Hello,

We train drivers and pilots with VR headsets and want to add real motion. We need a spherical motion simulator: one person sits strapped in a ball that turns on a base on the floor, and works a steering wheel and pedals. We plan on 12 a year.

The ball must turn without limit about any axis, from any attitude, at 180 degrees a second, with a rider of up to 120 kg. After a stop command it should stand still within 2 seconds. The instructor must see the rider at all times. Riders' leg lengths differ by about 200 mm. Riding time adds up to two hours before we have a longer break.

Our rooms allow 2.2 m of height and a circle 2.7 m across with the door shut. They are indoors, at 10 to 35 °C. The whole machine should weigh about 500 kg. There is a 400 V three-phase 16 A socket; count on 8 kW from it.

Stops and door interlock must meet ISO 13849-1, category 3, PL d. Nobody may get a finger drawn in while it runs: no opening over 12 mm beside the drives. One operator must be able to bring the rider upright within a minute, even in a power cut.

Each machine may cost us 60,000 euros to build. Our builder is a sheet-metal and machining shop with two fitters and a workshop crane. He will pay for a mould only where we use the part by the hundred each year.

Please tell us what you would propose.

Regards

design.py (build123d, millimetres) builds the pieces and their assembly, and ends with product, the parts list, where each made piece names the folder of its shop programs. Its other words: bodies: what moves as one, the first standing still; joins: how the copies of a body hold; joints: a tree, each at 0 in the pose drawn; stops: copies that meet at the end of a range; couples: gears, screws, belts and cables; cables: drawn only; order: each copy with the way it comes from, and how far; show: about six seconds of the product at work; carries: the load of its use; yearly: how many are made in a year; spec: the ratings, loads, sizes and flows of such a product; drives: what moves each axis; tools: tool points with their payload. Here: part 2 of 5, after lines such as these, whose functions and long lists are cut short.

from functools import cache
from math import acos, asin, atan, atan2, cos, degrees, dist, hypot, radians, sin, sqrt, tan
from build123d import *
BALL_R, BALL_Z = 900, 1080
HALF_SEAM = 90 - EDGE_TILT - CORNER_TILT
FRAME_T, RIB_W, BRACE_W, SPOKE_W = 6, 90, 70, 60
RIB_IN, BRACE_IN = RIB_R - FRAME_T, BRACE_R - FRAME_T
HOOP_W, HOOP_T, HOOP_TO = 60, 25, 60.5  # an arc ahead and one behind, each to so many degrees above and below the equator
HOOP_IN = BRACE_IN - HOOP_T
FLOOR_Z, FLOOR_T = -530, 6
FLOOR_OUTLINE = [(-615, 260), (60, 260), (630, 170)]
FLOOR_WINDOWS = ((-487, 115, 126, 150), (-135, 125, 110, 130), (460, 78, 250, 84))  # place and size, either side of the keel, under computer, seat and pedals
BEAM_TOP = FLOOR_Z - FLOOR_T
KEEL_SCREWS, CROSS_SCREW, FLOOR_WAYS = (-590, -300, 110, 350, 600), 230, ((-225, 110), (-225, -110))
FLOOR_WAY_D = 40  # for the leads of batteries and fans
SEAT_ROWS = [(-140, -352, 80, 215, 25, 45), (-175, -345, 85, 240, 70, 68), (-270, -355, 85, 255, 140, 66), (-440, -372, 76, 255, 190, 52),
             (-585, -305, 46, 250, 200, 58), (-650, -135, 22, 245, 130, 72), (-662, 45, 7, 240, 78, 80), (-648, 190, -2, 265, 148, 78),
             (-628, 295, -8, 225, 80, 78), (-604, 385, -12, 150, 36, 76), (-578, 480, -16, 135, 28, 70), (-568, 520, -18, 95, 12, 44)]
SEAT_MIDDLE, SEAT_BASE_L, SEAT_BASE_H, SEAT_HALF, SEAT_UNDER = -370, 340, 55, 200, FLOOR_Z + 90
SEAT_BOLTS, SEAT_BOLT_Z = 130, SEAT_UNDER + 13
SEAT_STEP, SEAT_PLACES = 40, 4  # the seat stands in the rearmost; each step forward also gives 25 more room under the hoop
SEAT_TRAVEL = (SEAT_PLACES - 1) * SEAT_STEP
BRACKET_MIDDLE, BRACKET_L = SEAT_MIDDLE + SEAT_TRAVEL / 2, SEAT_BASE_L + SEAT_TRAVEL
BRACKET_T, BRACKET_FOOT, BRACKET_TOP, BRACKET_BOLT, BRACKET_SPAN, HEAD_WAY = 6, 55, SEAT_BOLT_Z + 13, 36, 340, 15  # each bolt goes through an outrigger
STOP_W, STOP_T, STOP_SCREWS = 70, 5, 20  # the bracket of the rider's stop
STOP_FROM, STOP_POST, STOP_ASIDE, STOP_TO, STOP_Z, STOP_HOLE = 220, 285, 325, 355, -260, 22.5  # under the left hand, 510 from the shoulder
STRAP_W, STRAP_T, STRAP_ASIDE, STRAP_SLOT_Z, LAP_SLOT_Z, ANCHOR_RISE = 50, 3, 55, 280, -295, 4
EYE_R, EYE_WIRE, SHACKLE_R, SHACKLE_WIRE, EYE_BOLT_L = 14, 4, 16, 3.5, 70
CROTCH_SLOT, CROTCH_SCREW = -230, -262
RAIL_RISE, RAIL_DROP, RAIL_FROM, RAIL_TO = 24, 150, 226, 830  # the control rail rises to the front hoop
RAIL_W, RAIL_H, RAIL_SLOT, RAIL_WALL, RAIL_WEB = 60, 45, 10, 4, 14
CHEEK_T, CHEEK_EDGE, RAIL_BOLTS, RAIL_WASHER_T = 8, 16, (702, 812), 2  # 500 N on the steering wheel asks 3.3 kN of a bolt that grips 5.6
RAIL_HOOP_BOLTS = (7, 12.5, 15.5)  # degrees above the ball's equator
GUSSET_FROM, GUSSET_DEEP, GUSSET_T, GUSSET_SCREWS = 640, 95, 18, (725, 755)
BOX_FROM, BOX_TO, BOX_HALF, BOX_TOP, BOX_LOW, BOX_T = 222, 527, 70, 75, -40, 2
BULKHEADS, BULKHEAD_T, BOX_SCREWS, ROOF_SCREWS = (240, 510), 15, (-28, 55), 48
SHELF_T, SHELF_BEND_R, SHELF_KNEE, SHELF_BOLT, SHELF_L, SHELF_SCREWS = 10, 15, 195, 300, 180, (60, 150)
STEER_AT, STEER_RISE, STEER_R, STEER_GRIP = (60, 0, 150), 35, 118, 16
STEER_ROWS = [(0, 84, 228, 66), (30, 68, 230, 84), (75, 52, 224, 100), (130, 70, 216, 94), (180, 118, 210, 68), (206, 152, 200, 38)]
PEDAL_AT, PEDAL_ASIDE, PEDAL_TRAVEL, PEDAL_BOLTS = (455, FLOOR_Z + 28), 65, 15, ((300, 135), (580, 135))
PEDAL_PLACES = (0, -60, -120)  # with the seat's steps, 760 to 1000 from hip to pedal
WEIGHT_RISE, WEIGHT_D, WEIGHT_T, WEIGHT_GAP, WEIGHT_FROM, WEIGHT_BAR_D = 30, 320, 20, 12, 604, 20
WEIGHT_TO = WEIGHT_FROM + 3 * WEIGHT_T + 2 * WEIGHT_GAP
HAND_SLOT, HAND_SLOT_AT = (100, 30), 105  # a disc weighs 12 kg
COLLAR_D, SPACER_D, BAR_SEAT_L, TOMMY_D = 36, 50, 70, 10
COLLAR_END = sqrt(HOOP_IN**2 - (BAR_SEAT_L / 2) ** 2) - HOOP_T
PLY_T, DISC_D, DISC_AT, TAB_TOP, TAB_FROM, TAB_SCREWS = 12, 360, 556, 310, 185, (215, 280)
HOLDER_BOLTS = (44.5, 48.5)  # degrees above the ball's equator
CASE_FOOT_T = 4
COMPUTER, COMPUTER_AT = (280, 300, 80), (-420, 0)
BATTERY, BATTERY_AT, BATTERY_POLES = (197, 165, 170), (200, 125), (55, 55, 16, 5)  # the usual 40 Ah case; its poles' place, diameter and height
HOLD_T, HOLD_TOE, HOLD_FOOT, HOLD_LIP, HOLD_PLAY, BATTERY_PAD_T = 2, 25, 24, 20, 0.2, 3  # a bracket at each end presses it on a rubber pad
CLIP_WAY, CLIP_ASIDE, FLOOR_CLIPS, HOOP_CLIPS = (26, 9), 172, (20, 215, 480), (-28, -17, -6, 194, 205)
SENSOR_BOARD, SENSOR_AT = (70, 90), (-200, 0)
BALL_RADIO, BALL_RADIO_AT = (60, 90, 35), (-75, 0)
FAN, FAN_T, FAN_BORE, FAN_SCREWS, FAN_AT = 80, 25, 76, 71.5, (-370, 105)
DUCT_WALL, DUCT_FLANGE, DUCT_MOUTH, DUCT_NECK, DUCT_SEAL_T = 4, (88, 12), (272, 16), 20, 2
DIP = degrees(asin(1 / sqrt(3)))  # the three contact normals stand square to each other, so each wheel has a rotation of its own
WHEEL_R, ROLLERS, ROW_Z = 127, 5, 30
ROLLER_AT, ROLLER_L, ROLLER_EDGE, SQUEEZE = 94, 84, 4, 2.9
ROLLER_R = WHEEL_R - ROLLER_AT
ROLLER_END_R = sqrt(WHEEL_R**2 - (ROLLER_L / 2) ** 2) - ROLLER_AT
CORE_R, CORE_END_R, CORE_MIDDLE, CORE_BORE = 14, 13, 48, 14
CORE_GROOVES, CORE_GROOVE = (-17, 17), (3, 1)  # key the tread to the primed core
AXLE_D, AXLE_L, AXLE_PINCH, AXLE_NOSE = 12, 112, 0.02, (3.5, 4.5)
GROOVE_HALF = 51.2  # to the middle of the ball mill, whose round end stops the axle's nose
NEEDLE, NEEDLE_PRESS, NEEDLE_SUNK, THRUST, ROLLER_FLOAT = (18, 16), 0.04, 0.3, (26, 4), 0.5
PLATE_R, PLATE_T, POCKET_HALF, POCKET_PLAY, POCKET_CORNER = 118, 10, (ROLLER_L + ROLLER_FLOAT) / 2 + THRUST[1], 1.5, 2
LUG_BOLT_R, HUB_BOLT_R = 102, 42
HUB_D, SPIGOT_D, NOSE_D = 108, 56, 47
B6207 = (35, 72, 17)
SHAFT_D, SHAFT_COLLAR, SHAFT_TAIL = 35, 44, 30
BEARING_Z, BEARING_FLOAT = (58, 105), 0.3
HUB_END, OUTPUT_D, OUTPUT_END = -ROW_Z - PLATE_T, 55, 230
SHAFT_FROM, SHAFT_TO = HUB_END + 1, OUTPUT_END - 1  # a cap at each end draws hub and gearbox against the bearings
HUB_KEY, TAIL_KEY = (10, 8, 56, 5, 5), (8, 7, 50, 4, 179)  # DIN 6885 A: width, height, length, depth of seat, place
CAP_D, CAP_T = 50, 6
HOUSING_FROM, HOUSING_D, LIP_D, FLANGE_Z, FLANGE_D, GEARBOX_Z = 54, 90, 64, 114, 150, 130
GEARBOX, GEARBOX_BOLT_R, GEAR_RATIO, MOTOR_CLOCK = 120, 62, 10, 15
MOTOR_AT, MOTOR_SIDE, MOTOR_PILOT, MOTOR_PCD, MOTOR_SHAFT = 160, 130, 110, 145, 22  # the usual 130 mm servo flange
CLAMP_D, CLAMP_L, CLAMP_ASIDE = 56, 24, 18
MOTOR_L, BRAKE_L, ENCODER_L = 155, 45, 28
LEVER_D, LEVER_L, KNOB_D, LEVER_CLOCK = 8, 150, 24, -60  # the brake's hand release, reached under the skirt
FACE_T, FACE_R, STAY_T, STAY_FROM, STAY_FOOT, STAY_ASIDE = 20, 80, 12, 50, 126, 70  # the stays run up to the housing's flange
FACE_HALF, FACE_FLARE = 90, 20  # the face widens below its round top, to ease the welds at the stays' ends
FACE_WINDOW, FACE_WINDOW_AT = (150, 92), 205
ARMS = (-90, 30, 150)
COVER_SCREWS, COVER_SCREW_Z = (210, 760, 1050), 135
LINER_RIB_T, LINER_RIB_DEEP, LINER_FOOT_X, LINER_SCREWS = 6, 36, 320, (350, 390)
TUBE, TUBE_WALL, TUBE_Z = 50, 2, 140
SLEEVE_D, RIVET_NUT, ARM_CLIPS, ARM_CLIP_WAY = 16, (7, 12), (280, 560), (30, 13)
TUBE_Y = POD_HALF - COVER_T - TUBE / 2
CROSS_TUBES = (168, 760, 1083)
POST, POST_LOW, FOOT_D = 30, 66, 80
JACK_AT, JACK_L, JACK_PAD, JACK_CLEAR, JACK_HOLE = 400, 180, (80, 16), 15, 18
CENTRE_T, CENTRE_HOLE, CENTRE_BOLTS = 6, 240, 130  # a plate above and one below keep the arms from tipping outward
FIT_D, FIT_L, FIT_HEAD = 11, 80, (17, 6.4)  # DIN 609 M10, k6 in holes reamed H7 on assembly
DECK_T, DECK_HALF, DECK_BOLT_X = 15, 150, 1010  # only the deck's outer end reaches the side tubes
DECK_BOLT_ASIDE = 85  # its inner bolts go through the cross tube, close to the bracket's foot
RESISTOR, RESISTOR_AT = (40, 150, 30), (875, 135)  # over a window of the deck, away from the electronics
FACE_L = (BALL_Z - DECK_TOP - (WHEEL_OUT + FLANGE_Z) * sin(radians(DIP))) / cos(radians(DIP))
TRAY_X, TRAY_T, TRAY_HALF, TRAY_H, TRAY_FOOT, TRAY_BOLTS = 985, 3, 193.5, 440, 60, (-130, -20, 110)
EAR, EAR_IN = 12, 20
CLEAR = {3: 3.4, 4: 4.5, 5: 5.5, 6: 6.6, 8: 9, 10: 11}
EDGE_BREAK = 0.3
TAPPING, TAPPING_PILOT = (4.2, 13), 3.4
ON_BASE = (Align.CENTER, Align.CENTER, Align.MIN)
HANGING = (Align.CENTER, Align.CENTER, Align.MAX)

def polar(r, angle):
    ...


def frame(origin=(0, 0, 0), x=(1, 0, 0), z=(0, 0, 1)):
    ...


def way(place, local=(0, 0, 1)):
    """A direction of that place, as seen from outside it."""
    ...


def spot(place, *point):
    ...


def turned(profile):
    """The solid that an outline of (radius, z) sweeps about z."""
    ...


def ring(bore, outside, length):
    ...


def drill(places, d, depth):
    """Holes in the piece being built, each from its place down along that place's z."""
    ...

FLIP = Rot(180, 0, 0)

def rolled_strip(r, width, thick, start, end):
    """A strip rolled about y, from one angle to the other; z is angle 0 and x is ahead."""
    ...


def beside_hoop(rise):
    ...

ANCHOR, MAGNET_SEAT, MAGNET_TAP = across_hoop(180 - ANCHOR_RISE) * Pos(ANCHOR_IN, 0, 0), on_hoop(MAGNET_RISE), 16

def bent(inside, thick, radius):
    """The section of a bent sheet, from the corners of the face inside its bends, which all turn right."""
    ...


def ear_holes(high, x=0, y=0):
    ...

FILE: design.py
def case_holes(size, at=(0, 0)):
    return [(at[0] + i * (size[0] + EAR) / 2, at[1] + j * (size[1] / 2 - 25)) for i in (-1, 1) for j in (-1, 1)]


def fan_holes(at=(0, 0)):
    return [(at[0] + i * FAN_SCREWS / 2, at[1] + j * FAN_SCREWS / 2) for i in (-1, 1) for j in (-1, 1)]


FLOOR_SINKS = [(x, 0) for x in KEEL_SCREWS] + [(0, side * CROSS_SCREW) for side in (-1, 1)]
OUTRIGGERS = [BRACKET_MIDDLE + i * BRACKET_SPAN / 2 for i in (-1, 1)]
BRACKET_HOLES = [(x, side * (SEAT_HALF + BRACKET_BOLT)) for side in (-1, 1) for x in OUTRIGGERS]
STOP_HOLES = [(BRACKET_MIDDLE + i * STOP_SCREWS, SEAT_HALF + BRACKET_BOLT) for i in (-1, 1)]
FANS = [(FAN_AT[0], side * FAN_AT[1]) for side in (1, -1)]
FAN_SINKS = [hole for at in FANS for hole in fan_holes(at)]
RADIO_TAPS = ear_holes(BALL_RADIO[1], *BALL_RADIO_AT)
PEDAL_TAPS = [(x, side * y) for x, y in PEDAL_BOLTS for side in (-1, 1)]
BATTERIES = [Pos(BATTERY_AT[0], side * BATTERY_AT[1], -FLOOR_T - BATTERY_PAD_T) * FLIP * Rot(0, 0, 90 - side * 90) for side in (-1, 1)]
HOLDS = [battery * Rot(0, 0, turn) * Pos(BATTERY[0] / 2, 0, -BATTERY_PAD_T) for battery in BATTERIES for turn in (0, 180)]
HOLD_HOLES = [(HOLD_FOOT - 10, side * (BATTERY[1] / 2 - 25)) for side in (-1, 1)]
BATTERY_TAPS = [tuple(spot(hold, *at))[:2] for hold in HOLDS for at in HOLD_HOLES]
COMPUTER_TAPS = case_holes(COMPUTER, COMPUTER_AT)


def floor_taps():
    pedals = [(x + back, y) for x, y in PEDAL_TAPS for back in PEDAL_PLACES]
    return {6: pedals + BATTERY_TAPS + COMPUTER_TAPS, 4: RADIO_TAPS, 3: board_holes(SENSOR_BOARD, SENSOR_AT)}


def floor_outline():
    with BuildSketch() as outline:
        Polygon(*FLOOR_OUTLINE, *((x, -y) for x, y in reversed(FLOOR_OUTLINE)), align=None)
        fillet(outline.vertices(), 25)
        for x, y, long, wide in FLOOR_WINDOWS:
            with Locations((x, y), (x, -y)):
                RectangleRounded(long, wide, 20, mode=Mode.SUBTRACT)
        with Locations(*FLOOR_WAYS):
            Circle(FLOOR_WAY_D / 2, mode=Mode.SUBTRACT)
        with Locations(*BRACKET_HOLES):
            Circle(CLEAR[8] / 2, mode=Mode.SUBTRACT)
        with Locations(*STOP_HOLES):
            Circle(CLEAR[6] / 2, mode=Mode.SUBTRACT)
        with Locations(*FANS):
            Circle(FAN_BORE / 2, mode=Mode.SUBTRACT)
    return outline.sketch


def make_floor():
    with BuildPart() as floor:
        extrude(floor_outline(), amount=-FLOOR_T)
        with Locations(*FLOOR_SINKS):
            CounterSinkHole(CLEAR[6] / 2, 1.12 * 6, counter_sink_angle=90)
        with Locations(*FAN_SINKS):
            CounterSinkHole(CLEAR[4] / 2, 1.12 * 4, counter_sink_angle=90)
        for thread, places in floor_taps().items():
            with Locations(*places):
                Hole(thread / 2)
    return floor.part


def make_floor_grommet():
    bore, seat, lip = FLOOR_WAY_D / 2 - 2, FLOOR_WAY_D / 2, FLOOR_WAY_D / 2 + 1.5
    return turned([(bore, 1.5), (lip, 1.5), (lip, 0), (seat, 0), (seat, -FLOOR_T), (lip, -FLOOR_T), (lip, -FLOOR_T - 1.5), (bore, -FLOOR_T - 1.5)])


SEAT_ROW = [i * SEAT_BOLTS + k * SEAT_STEP - SEAT_TRAVEL / 2 for i in (-1, 1) for k in range(SEAT_PLACES)]
FOOT_ROW = [(i * x, d) for x, d in ((BRACKET_SPAN / 2, CLEAR[8]), (STOP_SCREWS, CLEAR[6])) for i in (-1, 1)]


def make_seat_bracket():
    """x along the seat; it stands on z = 0 with its foot toward +y."""
    with BuildPart() as bracket:
        section = bent([(BRACKET_FOOT, BRACKET_T), (BRACKET_T, BRACKET_T), (BRACKET_T, BRACKET_TOP - FLOOR_Z)], BRACKET_T, 1.5 * BRACKET_T)
        extrude(Plane.YZ * section, amount=BRACKET_L / 2, both=True)
        for x, d in FOOT_ROW:
            drill([Pos(x, BRACKET_BOLT, 0)], d, 2 * BRACKET_T)
        drill([Pos(x, 0, SEAT_BOLT_Z - FLOOR_Z) * Rot(90, 0, 0) for x in SEAT_ROW], CLEAR[8], 2 * BRACKET_T)
    return bracket.part


STOP_H = STOP_Z - FLOOR_Z - BRACKET_T
STOP_PLACE = Pos(0, STOP_ASIDE, STOP_H)


def make_stop_bracket():
    """Bent to a Z; its foot lies on that of the left seat bracket, and y counts from the seat's middle."""
    foot = [(STOP_POST, STOP_H / 2), (STOP_POST, STOP_T), (STOP_FROM, STOP_T)]
    head = [(STOP_POST + STOP_T, STOP_H / 2), (STOP_POST + STOP_T, STOP_H - STOP_T), (STOP_TO, STOP_H - STOP_T)]
    with BuildPart() as bracket:
        for half in (foot, head):
            extrude(Plane.YZ * bent(half, STOP_T, 1.5 * STOP_T), amount=STOP_W / 2, both=True)
        drill([Pos(x - BRACKET_MIDDLE, y, 0) for x, y in STOP_HOLES], CLEAR[6], 2 * STOP_T)
        drill([STOP_PLACE], STOP_HOLE, 2 * STOP_T)
    return bracket.part


SEAT_TAPS = [frame((SEAT_MIDDLE + i * SEAT_BOLTS, side * SEAT_HALF, SEAT_BOLT_Z), z=(0, side, 0)) for i in (-1, 1) for side in (-1, 1)]
CROTCH_TAP = Pos(CROTCH_SCREW, 0, SEAT_UNDER) * FLIP
LAP_X = SEAT_MIDDLE - SEAT_BOLTS


def seat_section(x, z, facing, half, bolster, thick):
    """The left half."""
    out, side = Vector(*polar(1, facing)), [(0.45, 0.03 * bolster), (0.72, 0.35 * bolster), (0.84, 0.88 * bolster), (0.93, bolster), (1, 0.75 * bolster - 8),
        (0.93, -0.1 * thick), (0.66, -0.8 * thick)]
    points = [(x + out.X * b, half * a, z + out.Y * b) for a, b in ((0, 0), *side, (0, -thick))]
    curve = Edge.make_spline(points, [(0, 0.4 * half, 0), (0, -0.9 * half, 0)], parameters=list(range(len(points))), scale=False)
    return Wire([curve, Edge.make_line(points[-1], points[0])])


def make_seat():
    with BuildPart() as seat:
        add(Solid.make_loft([seat_section(*row) for row in SEAT_ROWS]))
        mirror(about=Plane.XZ)
        with Locations((SEAT_MIDDLE, 0, SEAT_UNDER)):
            Box(SEAT_BASE_L, 2 * SEAT_HALF, SEAT_BASE_H, align=ON_BASE)
        with Locations(*((-680, side * STRAP_ASIDE, STRAP_SLOT_Z) for side in (-1, 1))):
            Box(200, STRAP_W + 10, 30, mode=Mode.SUBTRACT)
        with Locations((LAP_X, 0, LAP_SLOT_Z)):
            Box(STRAP_W + 10, 600, 20, mode=Mode.SUBTRACT)
        with Locations((CROTCH_SLOT, 0, SEAT_UNDER)):
            Box(20, STRAP_W + 10, 150, align=ON_BASE, mode=Mode.SUBTRACT)
        drill([*SEAT_TAPS, CROTCH_TAP], 8, 25)
    return seat.part


def webbing(path):
    with BuildSketch() as section:
        with BuildLine():
            FilletPolyline(*path, radius=10)
            offset(amount=STRAP_T, side=Side.LEFT)
        make_face()
    return section.sketch


def make_lap_belt():
    end = SEAT_HALF + BRACKET_T + STRAP_T
    half = [(end, SEAT_BOLT_Z - 15), (end, SEAT_BOLT_Z + 16), (265, SEAT_BOLT_Z + 36), (265, LAP_SLOT_Z)]
    with BuildPart() as belt:
        extrude(Plane.YZ.offset(LAP_X) * webbing([*half, *((-y, z) for y, z in reversed(half))]), amount=STRAP_W / 2, both=True)
        with Locations((LAP_X, 0, LAP_SLOT_Z)):
            Cylinder(35, 18)
        drill(SEAT_TAPS[:2], CLEAR[8], 12)
    return belt.part


def make_crotch_strap():
    path = [(LAP_X + 36, LAP_SLOT_Z), (CROTCH_SLOT, LAP_SLOT_Z - 35), (CROTCH_SLOT, SEAT_UNDER), (CROTCH_SCREW - 16, SEAT_UNDER)]
    with BuildPart() as strap:
        extrude(Plane.XZ * webbing(path), amount=STRAP_W / 2, both=True)
        drill([CROTCH_TAP], CLEAR[8], 2 * STRAP_T)
    return strap.part


EYE_AT = STRAP_ASIDE - HOOP_W / 2


def eye():
    """A collar on z = 0, with its ring above."""
    with BuildPart() as part:
        Cone(11, 8, EYE_AT - EYE_R + 1, align=ON_BASE)
        with Locations((0, 0, EYE_AT)):
            Torus(EYE_R, EYE_WIRE, rotation=(90, 0, 0))
    return part.part


def make_eye_bolt():
    with BuildPart() as bolt:
        add(eye())
        Cylinder(5, EYE_BOLT_L, align=HANGING)
    return bolt.part


def make_eye_nut():
    with BuildPart() as part:
        add(eye())
        drill([Location()], 10, EYE_BOLT_L - HOOP_W + 1)
    return part.part


def make_shoulder_harness():
    """Unbuckled, hanging down the seat's back: two straps with a yoke, each with its shackle, adjuster and tongue."""
    x, z = ANCHOR.position.X + EYE_R - EYE_WIRE - SHACKLE_WIRE + SHACKLE_R - 0.02, ANCHOR.position.Z
    start, slot = Vector(x, z) + Vector(polar(SHACKLE_R, 60)), Vector(-730, STRAP_SLOT_Z)
    path = [start, slot, (-614, STRAP_SLOT_Z), (-626, 190), (-640, 45), (-622, -130)]
    along = (slot - start).normalized()
    with BuildPart() as harness:
        with Locations(frame((slot.X, 0, slot.Y), x=(along.X, 0, along.Y), z=(-along.Y, 0, along.X)) * Pos(-100, 0, -1)):
            Box(STRAP_W, 2 * STRAP_ASIDE, STRAP_T + 2, align=ON_BASE)
        for y in (-STRAP_ASIDE, STRAP_ASIDE):
            extrude(Plane.XZ.offset(y) * webbing(path), amount=STRAP_W / 2, both=True)
            with Locations((x, y, z)):
                Torus(SHACKLE_R, SHACKLE_WIRE, rotation=(90, 0, 0))
            with Locations((-631, y, 120)):
                Box(10, STRAP_W + 12, 26)
            with Locations((-620, y, -128)):
                Box(3, 24, 42, align=HANGING)
    return harness.part


def cased(size):
    with BuildPart() as case:
        Box(*size, align=ON_BASE)
        fillet(case.edges().filter_by(Axis.Z), 8)
        Box(size[0] + 2 * EAR, size[1] - 20, CASE_FOOT_T, align=ON_BASE)
        drill([Pos(*at) for at in case_holes(size)], CLEAR[6], CASE_FOOT_T + 1)
    return case.part


def make_computer():
    with BuildPart() as computer:
        add(cased(COMPUTER))
        with Locations(*((0, side * COMPUTER[1] / 2, COMPUTER[2] / 2) for side in (-1, 1))):
            with GridLocations(14, 0, 14, 1):
                Box(6, 6, 55, mode=Mode.SUBTRACT)
        drill([Pos(x - COMPUTER_AT[0], y, 0) for x, y in FANS], FAN_BORE, 20)  # its air leaves downward
    return computer.part


def make_fan():
    """Hangs under z = 0; the blades are drawn as one with the frame"""
    with BuildPart() as fan:
        with BuildSketch():
            RectangleRounded(FAN, FAN, 4)
            Circle(FAN_BORE / 2, mode=Mode.SUBTRACT)
            Circle(17)
            with PolarLocations(FAN_BORE / 4, 7):
                Rectangle(FAN_BORE / 2 + 1, 2)
            with Locations(*fan_holes()):
                Circle(CLEAR[4] / 2, mode=Mode.SUBTRACT)
        extrude(amount=-FAN_T)
    return fan.part


def vent_rib(side):
    """The rib under the seat's left (1) or right (-1), whose slots the air leaves by."""
    return Rot(0, 180 + HALF_SEAM, 0) * Rot(0, 0, side * 60) * Rot(0, HALF_SEAM, 0)


def duct_top(side):
    return Pos(FAN_AT[0], side * FAN_AT[1], BEAM_TOP - FAN_T)

def duct_mouth(grow):
    with BuildSketch() as mouth:
        Rectangle(*(size + 2 * grow for size in DUCT_MOUTH))
        chamfer(mouth.vertices(), 5 + 0.6 * grow)
    return mouth.sketch


def duct_throat(grow, turn):
    with BuildSketch() as throat:
        RegularPolygon(FAN_BORE / 2 - 2 + grow, 8, major_radius=False, rotation=turn + 22.5)
    return throat.sketch


def vent_duct(side):
    flange, thick = DUCT_FLANGE
    throat, neck = Plane(duct_top(side)).offset(-thick), Plane(vent_rib(side)).offset(RIB_IN - DUCT_NECK)
    along = way(vent_rib(side), (1, 0, 0))
    with BuildPart() as duct:
        with BuildSketch(duct_top(side)):
            RectangleRounded(flange, flange, 6)
        extrude(amount=-thick)
        for grow, mode in ((DUCT_WALL, Mode.ADD), (0, Mode.SUBTRACT)):
            octagon = throat * duct_throat(grow, degrees(atan2(along.Y, along.X)))
            loft([octagon, neck * duct_mouth(grow)], ruled=True, mode=mode)
            extrude(neck * duct_mouth(grow), amount=DUCT_NECK, mode=mode)
            extrude(octagon, amount=thick, mode=mode)
        with Locations(vent_rib(side)):
            add(rolled_strip(RIB_IN - DUCT_SEAL_T + DUCT_NECK, RIB_W, DUCT_NECK, -HALF_SEAM, HALF_SEAM), mode=Mode.SUBTRACT)
        drill([duct_top(side) * Pos(*at) for at in fan_holes()], TAPPING_PILOT, thick)
    return duct.part


def make_left_vent_duct():
    return vent_duct(1)


def make_right_vent_duct():
    return vent_duct(-1)


def make_duct_seal():
    """Drawn squeezed, on the inside of its rib."""
    with BuildPart() as seal:
        add(rolled_strip(RIB_IN, RIB_W, DUCT_SEAL_T, -HALF_SEAM, HALF_SEAM))
        extrude(duct_mouth(DUCT_WALL + 2), amount=BALL_R, mode=Mode.INTERSECT)
        extrude(duct_mouth(0), amount=BALL_R, mode=Mode.SUBTRACT)
    return seal.part


def make_cable_clip():
    return cable_clip(*CLIP_WAY)


def make_arm_clip():
    return cable_clip(*ARM_CLIP_WAY)


def cable_clip(wide, high):
    """The cables run along x."""
    with BuildPart() as clip:
        with BuildSketch(Plane.YZ):
            Rectangle(wide + 16, 1.5, align=(Align.CENTER, Align.MIN))
            Rectangle(wide + 3, high + 1.5, align=(Align.CENTER, Align.MIN))
            Rectangle(wide, high, align=(Align.CENTER, Align.MIN), mode=Mode.SUBTRACT)
        extrude(amount=6, both=True)
    return clip.part


def make_battery():
    x, y, d, high = BATTERY_POLES
    with BuildPart() as battery:
        Box(*BATTERY, align=ON_BASE)
        fillet(battery.edges().filter_by(Axis.Z), 6)
        fillet(battery.edges().group_by(Axis.Z)[-1], 3)
        with Locations(*((side * x, y, BATTERY[2]) for side in (-1, 1))):
            Cylinder(d / 2, high, align=ON_BASE)
    return battery.part


def make_battery_pad():
    """Drawn squeezed."""
    with BuildPart() as pad:
        Box(BATTERY[0] - 40, 60, BATTERY_PAD_T, align=HANGING)
    return pad.part


HOLD_H, HOLD_HALF = BATTERY_PAD_T + BATTERY[2], BATTERY[1] / 2 + HOLD_PLAY
HOLD_NARROW, HOLD_LIP_ENDS, HOLD_WINDOW = HOLD_HALF - 3 * HOLD_T, (25, HOLD_H - 25), (110, 100)


def make_battery_bracket():
    """Stands on z = 0 with the battery toward -x: a foot, a leg with a lip on each side, and a toe over the battery's edge."""
    low, high = HOLD_LIP_ENDS
    foot = [(HOLD_FOOT, HOLD_T), (HOLD_T, HOLD_T), (HOLD_T, HOLD_H / 2)]
    toe = [(-HOLD_TOE, HOLD_H), (0, HOLD_H), (0, HOLD_H / 2)]
    lips = [(-HOLD_LIP, HOLD_HALF), (0, HOLD_HALF), (0, -HOLD_HALF), (-HOLD_LIP, -HOLD_HALF)]
    with BuildPart() as bracket:
        for half in (foot, toe):
            extrude(Plane.XZ * bent(half, HOLD_T, HOLD_T), amount=HOLD_NARROW, both=True)
        extrude(Plane.XY.offset(low) * bent(lips, HOLD_T, HOLD_T), amount=high - low, dir=(0, 0, 1))
        with BuildSketch(Plane.YZ):
            with Locations((0, HOLD_H / 2)):
                RectangleRounded(*HOLD_WINDOW, 15)
        extrude(amount=HOLD_T, mode=Mode.SUBTRACT)
        drill([Pos(*at) for at in HOLD_HOLES], CLEAR[6], HOLD_T + 1)
    return bracket.part


# ================================================================ Control rail. Its own axes: x up the rail, z square to its top
RAIL = Rot(0, -RAIL_RISE, 0) * Pos(0, 0, -RAIL_DROP)
RAIL_UPRIGHT_HOLES = (*BULKHEADS, SHELF_BOLT)
RAIL_CROSS_HOLES = [frame((x, -RAIL_W / 2, 0), z=(0, -1, 0)) for x in RAIL_BOLTS]
GUSSET_HOLES = [Pos(x, 0, RAIL_H / 2 - RAIL_WALL) for x in GUSSET_SCREWS]


def rail_section():
    with BuildSketch() as section:
        Rectangle(RAIL_W, RAIL_H)
        for w, h, y, z in ((2 * RAIL_WALL, RAIL_SLOT, RAIL_W / 2, 0), (RAIL_SLOT, 2 * RAIL_WALL, 0, RAIL_H / 2)):
            with Locations((y, z), (-y, -z)):
                Rectangle(w, h, mode=Mode.SUBTRACT)
        cell = RAIL_W / 2 - 2 * RAIL_WALL - RAIL_WEB / 2
        with GridLocations(RAIL_WEB + cell, 0, 2, 1):
            Rectangle(cell, RAIL_H - 4 * RAIL_WALL, mode=Mode.SUBTRACT)
    return section.sketch


def make_control_rail():
    with BuildPart() as rail:
        extrude(Plane.YZ.offset(RAIL_FROM) * rail_section(), amount=RAIL_TO - RAIL_FROM)
        drill([Pos(x, 0, 0) for x in RAIL_UPRIGHT_HOLES], CLEAR[8], RAIL_H)
        drill(RAIL_CROSS_HOLES, CLEAR[8], RAIL_W + 1)
        with Locations(*GUSSET_HOLES):
            CounterSinkHole(CLEAR[4] / 2, 4, RAIL_H, 90)
    return rail.part


def make_rail_cheek():
    """Flat: x up the rail, y from the ball's centre. One leg lies along the rail, the other down the hoop."""
    low, high = RAIL_HOOP_BOLTS[0] - RAIL_RISE - 1.2, RAIL_HOOP_BOLTS[-1] - RAIL_RISE + 1.2
    outer, inner = BRACE_IN - 1.5, HOOP_IN - CHEEK_EDGE / 2
    start, top, under = RAIL_BOLTS[0] - CHEEK_EDGE, RAIL_H / 2 - RAIL_DROP, -RAIL_H / 2 - RAIL_DROP
    with BuildPart() as cheek:
        with BuildSketch() as outline:
            with BuildLine():
                Polyline(polar(outer, high), polar(inner, high), (RAIL_BOLTS[1], top), (start, -RAIL_DROP + CHEEK_EDGE), (start, -RAIL_DROP - CHEEK_EDGE),
                         (RAIL_BOLTS[1], under), polar(inner, low), polar(outer, low))
                RadiusArc(polar(outer, low), polar(outer, high), -outer)
            make_face()
            fillet(outline.vertices(), 6)
            with Locations(*((x, -RAIL_DROP) for x in RAIL_BOLTS), *(beside_hoop(rise - RAIL_RISE) for rise in RAIL_HOOP_BOLTS)):
                Circle(CLEAR[8] / 2, mode=Mode.SUBTRACT)
        extrude(amount=CHEEK_T)
    return cheek.part


GUSSET_PILOTS = [Pos(x, 0, GUSSET_T / 2) * Rot(-90, 0, 0) for x in GUSSET_SCREWS]


def make_rail_gusset():
    """Its outer edge bears on the hoop."""
    with BuildPart() as gusset:
        with BuildSketch():
            Polygon((GUSSET_FROM, 0), (GUSSET_FROM, -8), (RAIL_TO - 20, -GUSSET_DEEP), (HOOP_IN, -GUSSET_DEEP), (HOOP_IN, 0), align=None)
            with Locations((0, RAIL_DROP + RAIL_H / 2)):
                Circle(HOOP_IN, mode=Mode.INTERSECT)
        extrude(amount=GUSSET_T)
        drill(GUSSET_PILOTS, 2.8, 32)
    return gusset.part


BULKHEAD_HALF = BOX_HALF - BOX_T
BULKHEAD_TAPS = [Pos(side * BULKHEAD_HALF, y, 0) * Rot(0, side * 90, 0) for side in (-1, 1) for y in BOX_SCREWS]
BULKHEAD_TAPS += [Pos(side * ROOF_SCREWS, BOX_TOP - BOX_T, 0) * Rot(-90, 0, 0) for side in (-1, 1)]
BULKHEAD_ROOF = Pos(0, RAIL_H / 2, 0) * Rot(90, 0, 0)


def bulkhead_outline():
    with BuildSketch() as outline:
        with Locations((0, (BOX_TOP - BOX_T + BOX_LOW) / 2)):
            RectangleRounded(2 * BULKHEAD_HALF, BOX_TOP - BOX_T - BOX_LOW, 4)
        with Locations((0, RAIL_H / 2)):
            Rectangle(RAIL_W + 0.6, 100, align=(Align.CENTER, Align.MAX), mode=Mode.SUBTRACT)
        with Locations((-30, 47), (30, 47)):
            Circle(11, mode=Mode.SUBTRACT)  # cable ways
    return outline.sketch


def make_bulkhead():
    with BuildPart() as bulkhead:
        extrude(bulkhead_outline(), amount=BULKHEAD_T / 2, both=True)
        drill(BULKHEAD_TAPS, 5, 12)
        drill([BULKHEAD_ROOF], 8, 26)
    return bulkhead.part


BOX_HOLES = [frame((x, side * BOX_HALF, z), z=(0, side, 0)) for x in BULKHEADS for side in (-1, 1) for z in BOX_SCREWS]
BOX_HOLES += [Pos(x, side * ROOF_SCREWS, BOX_TOP) for x in BULKHEADS for side in (-1, 1)]


def make_control_box():
    top = BOX_TOP - BOX_T
    with BuildPart() as box:
        section = bent([(-BULKHEAD_HALF, BOX_LOW), (-BULKHEAD_HALF, top), (BULKHEAD_HALF, top), (BULKHEAD_HALF, BOX_LOW)], BOX_T, BOX_T)
        extrude(Plane.YZ.offset(BOX_FROM) * section, amount=BOX_TO - BOX_FROM, dir=(1, 0, 0))
        drill(BOX_HOLES, CLEAR[5], 2 * BOX_T)
    return box.part


SHELF = Pos(SHELF_KNEE, 0, -RAIL_H / 2) * Rot(0, RAIL_RISE, 0)  # level, with z = 0 on its top
SHELF_HOLES = [SHELF * Pos(-x, 0, 0) for x in SHELF_SCREWS]


def make_wheel_shelf():
    end = spot(SHELF, -SHELF_L, 0, 0)
    with BuildPart() as shelf:
        section = bent([(SHELF_BOLT + 20, -RAIL_H / 2), (SHELF_KNEE, -RAIL_H / 2), (end.X, end.Z)], SHELF_T, SHELF_BEND_R)
        extrude(Plane.XZ * section, amount=RAIL_W / 2, both=True)
        drill(SHELF_HOLES + [Pos(x, 0, -RAIL_H / 2) for x in (BULKHEADS[0], SHELF_BOLT)], CLEAR[8], SHELF_T + 1)
    return shelf.part


STEER = Pos(*STEER_AT) * Rot(0, STEER_RISE - 90, 0)  # z toward the rider, x up
SHELF_Z = spot(RAIL * SHELF, 0, 0, 0).Z
STEER_TAPS = [RAIL * hole * FLIP for hole in SHELF_HOLES]


def make_steering_base():
    with BuildPart() as base:
        for height, rear, front, half in STEER_ROWS:
            with BuildSketch(Plane.XY.offset(SHELF_Z + height)):
                with Locations(((rear + front) / 2, 0)):
                    RectangleRounded(front - rear, 2 * half, 0.3 * min(front - rear, 2 * half))
        loft()
        with Locations(STEER * Pos(0, 0, -36)):
            Cone(56, 42, 90, align=HANGING)
        drill([STEER * Pos(0, 0, -36)], 24.1, 60)
        drill(STEER_TAPS, 8, 18)
    return base.part


def make_steering_wheel():
    with BuildPart() as wheel:
        Torus(STEER_R, STEER_GRIP)
        with BuildSketch(Plane.XY.offset(-9)):
            Ellipse(52, 66)
            Rectangle(30, 2 * STEER_R - 10)
            Rectangle(STEER_R - 5, 40, align=(Align.MAX, Align.CENTER))
        extrude(amount=15)
        Cylinder(38, 35.9, align=HANGING)
        Cylinder(12, 95, align=HANGING)
        with Locations((0, 0, 6)):
            Cone(26, 22, 5, align=ON_BASE)
            with GridLocations(19, 94, 3, 2):
                Cylinder(6, 4, align=ON_BASE)
    return wheel.part


def make_headset():
    """Lies on its face on the control box, straps up."""
    with BuildPart() as headset:
        Box(95, 170, 70, align=ON_BASE)
        fillet(headset.edges(), 20)
        with BuildSketch(Plane.YZ.offset(-12)):
            with Locations((0, 75)):
                Circle(82)
                Circle(77, mode=Mode.SUBTRACT)
            with Locations((0, 50)):
                Rectangle(200, 100, align=(Align.CENTER, Align.MAX), mode=Mode.SUBTRACT)
        extrude(amount=26)
        with BuildSketch(Plane.XZ.offset(-14)):
            with BuildLine():
                CenterArc((8, 82), 72, -40, 135)
                offset(amount=4, side=Side.LEFT)
            make_face()
            Polygon((30, 30), (66, 33), (66, 40), (30, 40), align=None)
        extrude(amount=28)
    return headset.part


def make_pedal_base():
    x, z = PEDAL_AT
    with BuildPart() as base:
        with BuildSketch(Plane.XZ) as side:
            Polygon((270, FLOOR_Z), (610, FLOOR_Z), (600, FLOOR_Z + 40), (430, FLOOR_Z + 50), (270, FLOOR_Z + 18), align=None)
            fillet(side.vertices().sort_by(Axis.Y)[2:], 12)
        extrude(amount=120, both=True)
        with Locations((440, 0, FLOOR_Z)):
            Box(320, 300, 6, align=ON_BASE)
        with Locations(*((x + 8, side * PEDAL_ASIDE, z - 14) for side in (-1, 1))):
            Box(56, 30.2, 60, align=ON_BASE, mode=Mode.SUBTRACT)
        drill([Pos(x, 0, z) * Rot(90, 0, 0)], 12.1, 100)
        drill([Pos(*at, FLOOR_Z) for at in PEDAL_TAPS], CLEAR[6], 7)
    return base.part


def make_pedal():
    """About its pivot, which lies along y."""
    pad = Rot(0, 28, 0) * Pos(-12, 0, 105)
    with BuildPart() as pedal:
        Cylinder(6, 60, rotation=(90, 0, 0))
        Cylinder(12, 30, rotation=(90, 0, 0))
        with Locations(Rot(0, 22, 0)):
            Box(16, 30, 105, align=ON_BASE)
        with Locations(pad):
            Box(8, 64, 90)
        drill([pad * Pos(0, y, z) * Rot(0, 90, 0) for y in (-22, 22) for z in (-28, 0, 28)], 10, 5)
    return pedal.part


# ================================================================ Trim weights. Their own axes: x out along the bar, z up
HOLDER = Rot(0, -WEIGHT_RISE, 0)
# The thread runs on into the last disc, so the nut clamps any number of discs; the cover disc leans on the bar's end
NUT_THREAD, SPIGOT_THREAD = (DISC_AT + PLY_T, WEIGHT_TO - WEIGHT_T / 2), (COLLAR_END, COLLAR_END + 22)
BAR_R = WEIGHT_BAR_D / 2
WEIGHT_BAR = [(0, NUT_THREAD[0]), (BAR_R - 2, NUT_THREAD[0]), (BAR_R, NUT_THREAD[0] + 2), (BAR_R, WEIGHT_TO), (COLLAR_D / 2, WEIGHT_TO), (COLLAR_D / 2, COLLAR_END),
              (6.5, COLLAR_END), (6.5, COLLAR_END + 4), (8, COLLAR_END + 4), (8, SPIGOT_THREAD[1] - 1.5), (6.5, SPIGOT_THREAD[1]), (0, SPIGOT_THREAD[1])]
TOMMY_HOLE = Pos(0, -COLLAR_D / 2, COLLAR_END - 40) * Rot(90, 0, 0)


def make_weight_bar():
    with BuildPart() as bar:
        add(turned(WEIGHT_BAR))
        drill([TOMMY_HOLE], TOMMY_D, COLLAR_D + 1)
    return bar.part


def make_bar_seat():
    """Welded inside the hoop, so that the bar's collar bears on a flat face."""
    with BuildPart() as seat:
        Box(BAR_SEAT_L, HOOP_W, HOOP_T, align=ON_BASE)
        Hole(8)
    return seat.part


def make_trim_weight():
    with BuildPart() as disc:
        add(ring(WEIGHT_BAR_D + 0.5, WEIGHT_D, WEIGHT_T))
        with BuildSketch():
            with PolarLocations(HAND_SLOT_AT, 2, 90):
                SlotOverall(*HAND_SLOT, rotation=90)
        extrude(amount=WEIGHT_T, mode=Mode.SUBTRACT)
    return disc.part


def make_weight_spacer():
    return ring(WEIGHT_BAR_D + 0.5, SPACER_D, WEIGHT_GAP)


CHEEK_PILOTS = [Pos(DISC_AT + PLY_T, y, PLY_T / 2) * Rot(0, -90, 0) for y in TAB_SCREWS]


def holder_cheek_outline():
    with BuildSketch() as outline:
        Polygon(*((x, y) for y, flip in ((TAB_FROM, 1), (TAB_TOP, -1)) for x in (DISC_AT + PLY_T, round(sqrt((RIB_IN - 2) ** 2 - y**2)))[::flip]), align=None)
        with Locations(*(beside_hoop(rise - WEIGHT_RISE) for rise in HOLDER_BOLTS)):
            Circle(CLEAR[8] / 2, mode=Mode.SUBTRACT)
    return outline.sketch


def make_holder_cheek():
    with BuildPart() as cheek:
        extrude(holder_cheek_outline(), amount=PLY_T)
        drill(CHEEK_PILOTS, 2.8, 26)
    return cheek.part


DISC_SINKS = [(side * (HOOP_W + PLY_T) / 2, y) for side in (-1, 1) for y in TAB_SCREWS]


def cover_disc_outline():
    with BuildSketch() as outline:
        Circle(DISC_D / 2)
        Rectangle(HOOP_W + 2 * PLY_T, TAB_TOP, align=(Align.CENTER, Align.MIN))
        fillet(outline.vertices().filter_by(lambda v: 100 < v.Y < DISC_D / 2), 15)
    return outline.sketch


def make_cover_disc():
    """Faces the rider with z = 0."""
    with BuildPart() as disc:
        extrude(cover_disc_outline(), amount=-PLY_T)
        with Locations(*DISC_SINKS):
            CounterSinkHole(CLEAR[4] / 2, 4, counter_sink_angle=90)
    return disc.part


# ================================================================ Omni wheel
ROLLER_PLACES = [Rot(0, 0, 360 / ROLLERS * k) * Pos(ROLLER_AT, 0, 0) * Rot(90, 0, 0) for k in range(ROLLERS)]
LUG_BOLTS = [polar(LUG_BOLT_R, 360 / ROLLERS * (k + 0.5)) for k in range(ROLLERS)]
HUB_BOLTS = [polar(HUB_BOLT_R, 180 / ROLLERS * k) for k in range(2 * ROLLERS)]


CORE_FLANK = [(CORE_END_R, ROLLER_L / 2), (CORE_R, CORE_MIDDLE / 2)]
CORE_SEAT_R, NEEDLE_FROM = (NEEDLE[0] - NEEDLE_PRESS) / 2, ROLLER_L / 2 - NEEDLE_SUNK - NEEDLE[1]
CORE_SEAT = [(CORE_SEAT_R + 0.5, ROLLER_L / 2), (CORE_SEAT_R, ROLLER_L / 2 - 0.5), (CORE_SEAT_R, NEEDLE_FROM), (CORE_BORE / 2, NEEDLE_FROM)]


def both_ends(half):
    """A profile from its upper half, which runs from the middle of the inside to the middle of the outside."""
    return [*half, *((r, -z) for r, z in reversed(half))]


def barrel():
    """A roller's outside: its flank is an arc of the wheel's rim."""
    end = ROLLER_L / 2
    with BuildPart() as part:
        with BuildSketch(Plane.XZ) as section:
            with BuildLine():
                ThreePointArc((ROLLER_END_R, -end), (ROLLER_R, 0), (ROLLER_END_R, end))
                Polyline((ROLLER_END_R, end), (0, end), (0, -end), (ROLLER_END_R, -end))
            make_face()
            fillet(section.vertices().group_by(Axis.X)[-1], ROLLER_EDGE)
        revolve(axis=Axis.Z)
    return part.part


def grooved(profile):
    wide, deep = CORE_GROOVE
    with BuildPart() as part:
        add(turned(both_ends(profile)))
        with Locations(*((0, 0, z - wide / 2) for z in CORE_GROOVES)):
            add(ring(2 * (CORE_R - deep), 2 * ROLLER_R, wide), mode=Mode.SUBTRACT)
    return part.part


def make_roller_core():
    return grooved([*reversed(CORE_SEAT), *CORE_FLANK])


def make_roller_tyre():
    with BuildPart() as tyre:
        add(barrel())
        add(grooved([(0, ROLLER_L / 2), *CORE_FLANK]), mode=Mode.SUBTRACT)
    return tyre.part


def make_needle_bearing():
    """The drawn cup, with the thrust cage and its two washers at the outer end; drawn as one"""
    (cup, long), (wide, thick), bore = NEEDLE, THRUST, AXLE_D / 2 + 0.02
    face = long + NEEDLE_SUNK
    return turned([(bore, 0), (cup / 2, 0), (cup / 2, face), (wide / 2, face), (wide / 2, face + thick), (bore, face + thick)])


def make_roller_axle():
    return turned(both_ends([(0, AXLE_L / 2), (AXLE_NOSE[0], AXLE_L / 2), (AXLE_D / 2, AXLE_L / 2 - AXLE_NOSE[1])]))


def roller_pocket():
    """Follows the barrel, and is wider from the thrust bearings outward."""
    end, step = ROLLER_L / 2 + POCKET_PLAY, ROLLER_AT - THRUST[0] / 2 - POCKET_PLAY - POCKET_CORNER
    with BuildSketch() as pocket:
        with Locations((2 * ROLLER_AT, 0)):
            Circle(WHEEL_R + POCKET_PLAY)
        Rectangle(2 * WHEEL_R, 2 * end, mode=Mode.INTERSECT)
        fillet(pocket.vertices().group_by(Axis.X)[0], ROLLER_EDGE + POCKET_PLAY)
        with Locations((step, 0)):
            RectangleRounded(WHEEL_R, 2 * POCKET_HALF, POCKET_CORNER, align=(Align.MIN, Align.CENTER))
    return pocket.sketch


def wheel_plate_outline():
    pocket = roller_pocket()
    with BuildSketch() as outline:
        Circle(PLATE_R)
        with Locations(*(Rot(0, 0, 360 / ROLLERS * k) for k in range(ROLLERS))):
            add(pocket, mode=Mode.SUBTRACT)
    return outline.sketch


def wheel_plate(lug_hole, hub_hole):
    """Two of these, face to face, clamp the five axles in half-round grooves. z = 0 is the grooved face."""
    with BuildPart() as groove:
        Cylinder(AXLE_D / 2, 2 * GROOVE_HALF + AXLE_D)
        fillet(groove.edges().filter_by(GeomType.CIRCLE), AXLE_D / 2 - 0.01)
    with BuildPart() as plate:
        extrude(wheel_plate_outline(), amount=-PLATE_T)
        Hole(SPIGOT_D / 2)
        chamfer(plate.edges().filter_by(GeomType.CIRCLE).filter_by(lambda e: abs(e.radius - SPIGOT_D / 2) < 0.01).sort_by(Axis.Z)[-1], 0.5)
        with Locations(*(Pos(0, 0, AXLE_PINCH) * place for place in ROLLER_PLACES)):
            add(groove.part, mode=Mode.SUBTRACT)
        with Locations(*HUB_BOLTS):
            Hole(hub_hole / 2)
        with Locations(*LUG_BOLTS):
            Hole(lug_hole / 2)
    return plate.part


def make_inner_wheel_plate():
    return wheel_plate(6, CLEAR[6])


def make_outer_wheel_plate():
    return wheel_plate(CLEAR[6], CLEAR[6])


def make_back_wheel_plate():
    """Faces the bearing housing, and has the threads of the hub's screws."""
    return wheel_plate(CLEAR[6], 6)


HUB_FACE = ROW_Z - PLATE_T
SPIGOT_R = SPIGOT_D / 2 - 0.02
HUB = [(SHAFT_D / 2 + 0.5, HUB_END), (SPIGOT_R - 0.5, HUB_END), (SPIGOT_R, HUB_END + 0.5), (SPIGOT_R, -HUB_FACE), (HUB_D / 2, -HUB_FACE), (HUB_D / 2, HUB_FACE),
       (SPIGOT_R, HUB_FACE), (SPIGOT_R, -HUB_END), (NOSE_D / 2, -HUB_END + 4), (NOSE_D / 2, BEARING_Z[0]), (SHAFT_D / 2 + 0.5, BEARING_Z[0]),
       (SHAFT_D / 2, BEARING_Z[0] - 0.5), (SHAFT_D / 2, HUB_END + 0.5)]
HUB_KEYWAY = SHAFT_D / 2 + 3.3  # DIN 6885


def make_wheel_hub():
    with BuildPart() as hub:
        add(turned(HUB))
        with Locations(*HUB_BOLTS):
            Hole(CLEAR[6] / 2)
        Box(HUB_KEYWAY, HUB_KEY[0], 200, align=(Align.MIN, Align.CENTER, Align.CENTER), mode=Mode.SUBTRACT)
    return hub.part


# ================================================================ Shaft, bearings, gearbox and motor
SHAFT_STEP = BEARING_Z[1] + B6207[2]
SEAT_R, HUB_SEAT_R, TAIL_R = SHAFT_D / 2 + 0.005, SHAFT_D / 2 - 0.015, SHAFT_TAIL / 2 - 0.015  # k5 in the bearings, sliding in hub and gearbox
SHAFT = [(0, SHAFT_FROM), (HUB_SEAT_R - 1, SHAFT_FROM), (HUB_SEAT_R, SHAFT_FROM + 1), (HUB_SEAT_R, BEARING_Z[0]), (SEAT_R, BEARING_Z[0] + 1),
         (SEAT_R, BEARING_Z[0] + B6207[2]), (SHAFT_COLLAR / 2, BEARING_Z[0] + B6207[2]), (SHAFT_COLLAR / 2, BEARING_Z[1]), (SEAT_R, BEARING_Z[1]),
         (SEAT_R, SHAFT_STEP - 1), (SEAT_R - 1, SHAFT_STEP), (TAIL_R, SHAFT_STEP), (TAIL_R, SHAFT_TO - 1), (TAIL_R - 1, SHAFT_TO), (0, SHAFT_TO)]
SHAFT_TAP = 30


def key_place(key, d):
    return Pos(d / 2 - key[3], 0, key[4]) * Rot(0, 90, 0)


def parallel_key(key):
    wide, high, long = key[:3]
    with BuildPart() as part:
        with BuildSketch():
            SlotOverall(long, wide)
        extrude(amount=high)
    return part.part


def make_wheel_shaft():
    with BuildPart() as shaft:
        add(turned(SHAFT))
        for key, d in ((HUB_KEY, SHAFT_D), (TAIL_KEY, SHAFT_TAIL)):
            with Locations(key_place(key, d)):
                add(parallel_key(key), mode=Mode.SUBTRACT)
        drill([Pos(0, 0, SHAFT_FROM) * FLIP, Pos(0, 0, SHAFT_TO)], 10, SHAFT_TAP)
    return shaft.part


def make_shaft_cap():
    return ring(CLEAR[10], CAP_D, CAP_T)


HOUSING_R, BORE_R = HOUSING_D / 2 - 0.05, B6207[1] / 2
HOUSING = [(LIP_D / 2, HOUSING_FROM), (HOUSING_R - 1, HOUSING_FROM), (HOUSING_R, HOUSING_FROM + 1), (HOUSING_R, FLANGE_Z), (FLANGE_D / 2, FLANGE_Z),
           (FLANGE_D / 2, GEARBOX_Z), (BORE_R + 1, GEARBOX_Z), (BORE_R, GEARBOX_Z - 1), (BORE_R, BEARING_Z[0]), (LIP_D / 2, BEARING_Z[0])]
GEARBOX_BOLTS = [polar(GEARBOX_BOLT_R, 45 + 90 * k) for k in range(4)]


def make_bearing_housing():
    with BuildPart() as housing:
        add(turned(HOUSING))
        with Locations(*GEARBOX_BOLTS):
            Hole(CLEAR[10] / 2)
    return housing.part


INPUT = Pos(0, 0, GEARBOX_Z + GEARBOX / 2) * Rot(-90, 0, 0)  # z along the gearbox's input
MOTOR_BOLTS = [polar(MOTOR_PCD / 2, 45 + 90 * k) for k in range(4)]
CLAMP_FROM = MOTOR_AT - 26 - CLAMP_L
CLAMP_SCREW = Pos(CLAMP_ASIDE, -7, CLAMP_FROM + CLAMP_L / 2) * Rot(90, 0, 0)


def make_gearbox_case():
    with BuildPart() as case:
        with Locations((0, 0, GEARBOX_Z)):
            Box(GEARBOX, GEARBOX, GEARBOX, align=ON_BASE)
        chamfer(case.edges(), 5)
        with Locations((0, 0, SHAFT_STEP + BEARING_FLOAT)):
            add(ring(LIP_D, 2 * BORE_R - 0.02, GEARBOX_Z - SHAFT_STEP - BEARING_FLOAT))
        with Locations(INPUT):
            Cylinder(GEARBOX / 2 - 6, MOTOR_AT, align=ON_BASE)
        with BuildSketch(Plane(INPUT).offset(MOTOR_AT)):
            RectangleRounded(MOTOR_SIDE, MOTOR_SIDE, 12)
        extrude(amount=-24)
        Hole(OUTPUT_D / 2 + 0.05)
        drill([INPUT * Pos(0, 0, MOTOR_AT)], 40.1, MOTOR_AT)
        drill([INPUT * Pos(0, 0, MOTOR_AT)], CLAMP_D + 4, MOTOR_AT - CLAMP_FROM + 0.1)
        drill([INPUT * CLAMP_SCREW * Pos(0, 0, 35)], 13, 30)  # reaches the clamp screw
        drill([INPUT * Pos(0, 0, MOTOR_AT)], MOTOR_PILOT + 0.04, 6)
        drill([INPUT * Pos(x, y, MOTOR_AT) for x, y in MOTOR_BOLTS], 8, 20)
        drill([Pos(x, y, GEARBOX_Z) for x, y in GEARBOX_BOLTS], 10, 22)
    return case.part


def make_gearbox_output():
    with BuildPart() as output:
        add(turned([(SHAFT_TAIL / 2, SHAFT_STEP), (NOSE_D / 2 - 1, SHAFT_STEP), (NOSE_D / 2 - 1, GEARBOX_Z), (OUTPUT_D / 2, GEARBOX_Z),
            (OUTPUT_D / 2, OUTPUT_END), (SHAFT_TAIL / 2, OUTPUT_END)]))
        Box(SHAFT_TAIL / 2 + 3.3, TAIL_KEY[0], 600, align=(Align.MIN, Align.CENTER, Align.CENTER), mode=Mode.SUBTRACT)
    return output.part


def make_gearbox_input():
    """With the slit collar that grips the motor's shaft."""
    end = CLAMP_FROM + CLAMP_L
    with BuildPart() as shaft:
        add(turned([(0, 28.5), (20, 28.5), (20, CLAMP_FROM), (CLAMP_D / 2, CLAMP_FROM), (CLAMP_D / 2, end), (MOTOR_SHAFT / 2, end),
            (MOTOR_SHAFT / 2, MOTOR_AT - 56), (0, MOTOR_AT - 56)]))
        with Locations((0, 0, MOTOR_AT - 56)):
            Box(CLAMP_D, 2, 56, align=(Align.MIN, Align.CENTER, Align.MIN), mode=Mode.SUBTRACT)
        drill([CLAMP_SCREW], 6, 30)
        drill([CLAMP_SCREW], CLEAR[6], 7)
        drill([CLAMP_SCREW * Pos(0, 0, 15)], 11, 15)
    return shaft.part


def motor_section():
    with BuildSketch() as section:
        Rectangle(MOTOR_SIDE, MOTOR_SIDE)
        chamfer(section.vertices(), 39)
    return section.sketch


MOTOR_PLUG, ENCODER_PLUG = (MOTOR_SIDE / 2 + 22, 0, MOTOR_L - 25), (45 + 20, 0, MOTOR_L + BRAKE_L + ENCODER_L / 2)


def make_motor_stator():
    with BuildPart() as stator:
        extrude(motor_section(), amount=MOTOR_L)
        with BuildSketch():
            RectangleRounded(MOTOR_SIDE, MOTOR_SIDE, 12)
        extrude(amount=12)
        Cylinder(MOTOR_PILOT / 2, 5, align=HANGING)
        with Locations(Pos(*MOTOR_PLUG) * Rot(0, 90, 0)):
            Cylinder(14, 24, align=HANGING)
        Hole(12.55)
        with Locations((0, 0, MOTOR_L / 2)):
            Cylinder(35.5, MOTOR_L - 49.8, mode=Mode.SUBTRACT)
        drill([Pos(x, y, 0) for x, y in MOTOR_BOLTS], CLEAR[8], 13)
    return stator.part


def make_motor_rotor():
    end = MOTOR_L + BRAKE_L
    return turned([(0, -55), (MOTOR_SHAFT / 2 - 1, -55), (MOTOR_SHAFT / 2, -54), (MOTOR_SHAFT / 2, -8), (12.5, -8), (12.5, 25), (35, 25), (35, MOTOR_L - 25),
        (12.5, MOTOR_L - 25),
                   (12.5, MOTOR_L + 12), (42, MOTOR_L + 12), (42, MOTOR_L + 18), (5, MOTOR_L + 18), (5, end + 12), (24, end + 12), (24, end + 14), (0, end + 14)])


def make_motor_brake():
    with BuildPart() as brake:
        extrude(motor_section(), amount=BRAKE_L)
        Hole(12.55)
        with Locations((0, 0, 15)):
            Cylinder(43, 6.4, mode=Mode.SUBTRACT)
        with Locations(Pos(0, 0, BRAKE_L * 2 / 3) * Rot(0, 0, LEVER_CLOCK) * Pos(LEVER_L, 0, 0) * Rot(0, 90, 0)):
            Cylinder(LEVER_D / 2, LEVER_L - MOTOR_SIDE / 3, align=HANGING)
            Sphere(KNOB_D / 2)
    return brake.part


def make_motor_encoder():
    with BuildPart() as encoder:
        add(turned([(5.5, 0), (45, 0), (45, ENCODER_L - 4), (41, ENCODER_L), (0, ENCODER_L), (0, 15), (25, 15), (25, 11), (5.5, 11)]))
        with Locations(Pos(ENCODER_PLUG[0], 0, ENCODER_L / 2) * Rot(0, 90, 0)):
            Cylinder(9, 24, align=HANGING)
    return encoder.part


FACE_BOLTS = [polar(GEARBOX_BOLT_R, MOTOR_CLOCK + 90 * k) for k in range(4)]


def make_bracket_face():
    """x runs down the slope to the deck."""
    x, y = polar(FACE_R, 90 + FACE_FLARE)
    flank = [(FACE_L, FACE_HALF), (x + (FACE_HALF - y) / tan(radians(FACE_FLARE)), FACE_HALF), (x, y)]
    with BuildPart() as face:
        with BuildSketch():
            Circle(FACE_R)
            Polygon(*flank, *((along, -aside) for along, aside in flank[::-1]), align=None)
            Circle(HOUSING_D / 2 + 0.25, mode=Mode.SUBTRACT)
            with Locations((FACE_WINDOW_AT, 0)):
                RectangleRounded(*FACE_WINDOW, 25, mode=Mode.SUBTRACT)
            with Locations(*FACE_BOLTS):
                Circle(CLEAR[10] / 2, mode=Mode.SUBTRACT)
        extrude(amount=FACE_T)
    return face.part

def make_bracket_stay():
    """Stands under the face; x lies along the face and y square to it."""
    long = FACE_L - STAY_FROM
    toe = Vector(long) + Vector(polar(STAY_FOOT, 90 + DIP))
    heel = Vector(long) + Vector(polar(12, 90 + DIP))
    with BuildPart() as stay:
        with BuildSketch():
            Polygon((0, 0), (long - 12, 0), heel, toe, (0, 10), align=None)
        extrude(amount=STAY_T)
    return stay.part


# ================================================================ Base frame
def tube(wide, high, wall, start, end):
    """Box tube along x."""
    with BuildPart() as part:
        with BuildSketch(Plane.YZ.offset(start)):
            RectangleRounded(wide, high, 2 * wall)
            RectangleRounded(wide - 2 * wall, high - 2 * wall, wall, mode=Mode.SUBTRACT)
        extrude(amount=end - start)
    return part.part


ARM_FROM, ARM_TO, CROSS_HALF = CROSS_TUBES[0] - TUBE / 2, CROSS_TUBES[2] + TUBE / 2, TUBE_Y - TUBE / 2
SIDE_TUBE_BOLTS = [Pos(DECK_BOLT_X, 0, TUBE / 2)]
SIDE_TUBE_NUTS = [Pos(x, side * TUBE / 2, COVER_SCREW_Z - TUBE_Z) * Rot(-side * 90, 0, 0) for x in (*COVER_SCREWS, LINER_FOOT_X) for side in (-1, 1)]
INNER_TUBE_BOLTS = [Pos(side * CENTRE_BOLTS, 0, TUBE / 2) for side in (-1, 1)]
DECK_TUBE_BOLTS = [Pos(side * DECK_BOLT_ASIDE, 0, TUBE / 2) for side in (-1, 1)]


def make_side_tube():
    """Drilled for rivet nuts on both sides, so that it serves left and right."""
    with BuildPart() as part:
        add(tube(TUBE, TUBE, TUBE_WALL, ARM_FROM, ARM_TO))
        drill(SIDE_TUBE_BOLTS, SLEEVE_D, TUBE + 1)
        drill(SIDE_TUBE_NUTS, RIVET_NUT[0], 2 * TUBE_WALL)
    return part.part


def make_cross_tube():
    return tube(TUBE, TUBE, TUBE_WALL, -CROSS_HALF, CROSS_HALF)


def make_inner_tube():
    with BuildPart() as part:
        add(make_cross_tube())
        drill(INNER_TUBE_BOLTS, SLEEVE_D, TUBE + 1)
    return part.part


def make_deck_tube():
    with BuildPart() as part:
        add(make_cross_tube())
        drill(DECK_TUBE_BOLTS, SLEEVE_D, TUBE + 1)
    return part.part


def make_jack_tube():
    with BuildPart() as part:
        add(make_cross_tube())
        Hole(JACK_HOLE / 2)
    return part.part


def make_crush_sleeve():
    return ring(CLEAR[10], SLEEVE_D, TUBE)


def make_fitted_sleeve():
    return ring(FIT_D, SLEEVE_D, TUBE)


def make_fitted_bolt():
    (flats, high), grip = FIT_HEAD, TUBE + 2 * CENTRE_T
    with BuildPart() as bolt:
        add(turned([(0, 0), (FIT_D / 2, 0), (FIT_D / 2, -grip), (5, -grip - 1), (5, 1 - FIT_L), (4, -FIT_L), (0, -FIT_L)]))
        with BuildSketch():
            RegularPolygon(flats / 2, 6, major_radius=False)
        extrude(amount=high)
    return bolt.part


def make_rivet_nut():
    return ring(5, *RIVET_NUT)  # drawn without its thin head and the bulge behind the wall


POST_H = TUBE_Z - TUBE / 2 - POST_LOW


def make_foot_post():
    with BuildPart() as post:
        Box(POST, POST, POST_H, align=ON_BASE)
        Hole(8)
    return post.part


def make_levelling_foot():
    return turned([(0, 0), (FOOT_D / 2, 0), (FOOT_D / 2, 10), (FOOT_D / 2 - 6, 16), (16, 27), (11, 27), (11, 38), (8, 38), (8, 99), (7, 100), (0, 100)])


JACK_OUT = BALL_R + JACK_CLEAR + JACK_PAD[1]  # from the ball's centre to the pad's swivel
JACK_TILT = degrees(asin(JACK_AT / JACK_OUT))
JACK_Z = BALL_Z - JACK_OUT * cos(radians(JACK_TILT))


def make_jack():
    """About its swivel, with the pad turned to the ball."""
    wide, high = JACK_PAD
    with BuildPart() as jack:
        Cylinder(8, JACK_L - 12, align=HANGING)
        with BuildSketch():
            RegularPolygon(5.5, 6, major_radius=False)
        extrude(amount=-JACK_L)
        with Locations(Rot(0, -JACK_TILT, 0)):
            add(turned([(0, -7), (14, -7), (wide / 2, high - 8), (wide / 2, high), (0, high)]))
    return jack.part


CENTRE_HOLES = [Rot(0, 0, arm) * Pos(CROSS_TUBES[0], side * CENTRE_BOLTS, 0) for arm in ARMS for side in (-1, 1)]


def centre_plate_outline():
    with BuildSketch() as outline:
        Polygon(*(spot(Rot(0, 0, arm), CROSS_TUBES[0] + TUBE / 2 - 5, side * (CENTRE_BOLTS + 30), 0) for arm in ARMS for side in (-1, 1)), align=None)
        Circle(CENTRE_HOLE / 2, mode=Mode.SUBTRACT)
        with PolarLocations(CROSS_TUBES[0] + 10, len(ARMS), ARMS[0]):
            RectangleRounded(POST + 32, POST + 12, 4, mode=Mode.SUBTRACT)  # clears a foot post and its weld
        with Locations(*CENTRE_HOLES):
            Circle(FIT_D / 2, mode=Mode.SUBTRACT)
    return outline.sketch


def make_centre_plate():
    with BuildPart() as plate:
        extrude(centre_plate_outline(), amount=CENTRE_T)
        chamfer(plate.edges().filter_by(Plane.XY), EDGE_BREAK)
    return plate.part


DECK_HOLES = [(x, side * y) for x, y in ((CROSS_TUBES[1], DECK_BOLT_ASIDE), (DECK_BOLT_X, TUBE_Y)) for side in (-1, 1)]
TRAY_HOLES = [(TRAY_X + TRAY_FOOT - 15, y) for y in TRAY_BOLTS]
RESISTOR_PLACE = Pos(*RESISTOR_AT) * Rot(0, 0, 90)
RESISTOR_TAPS = [RESISTOR_PLACE * Pos(*at) for at in ear_holes(RESISTOR[1])]
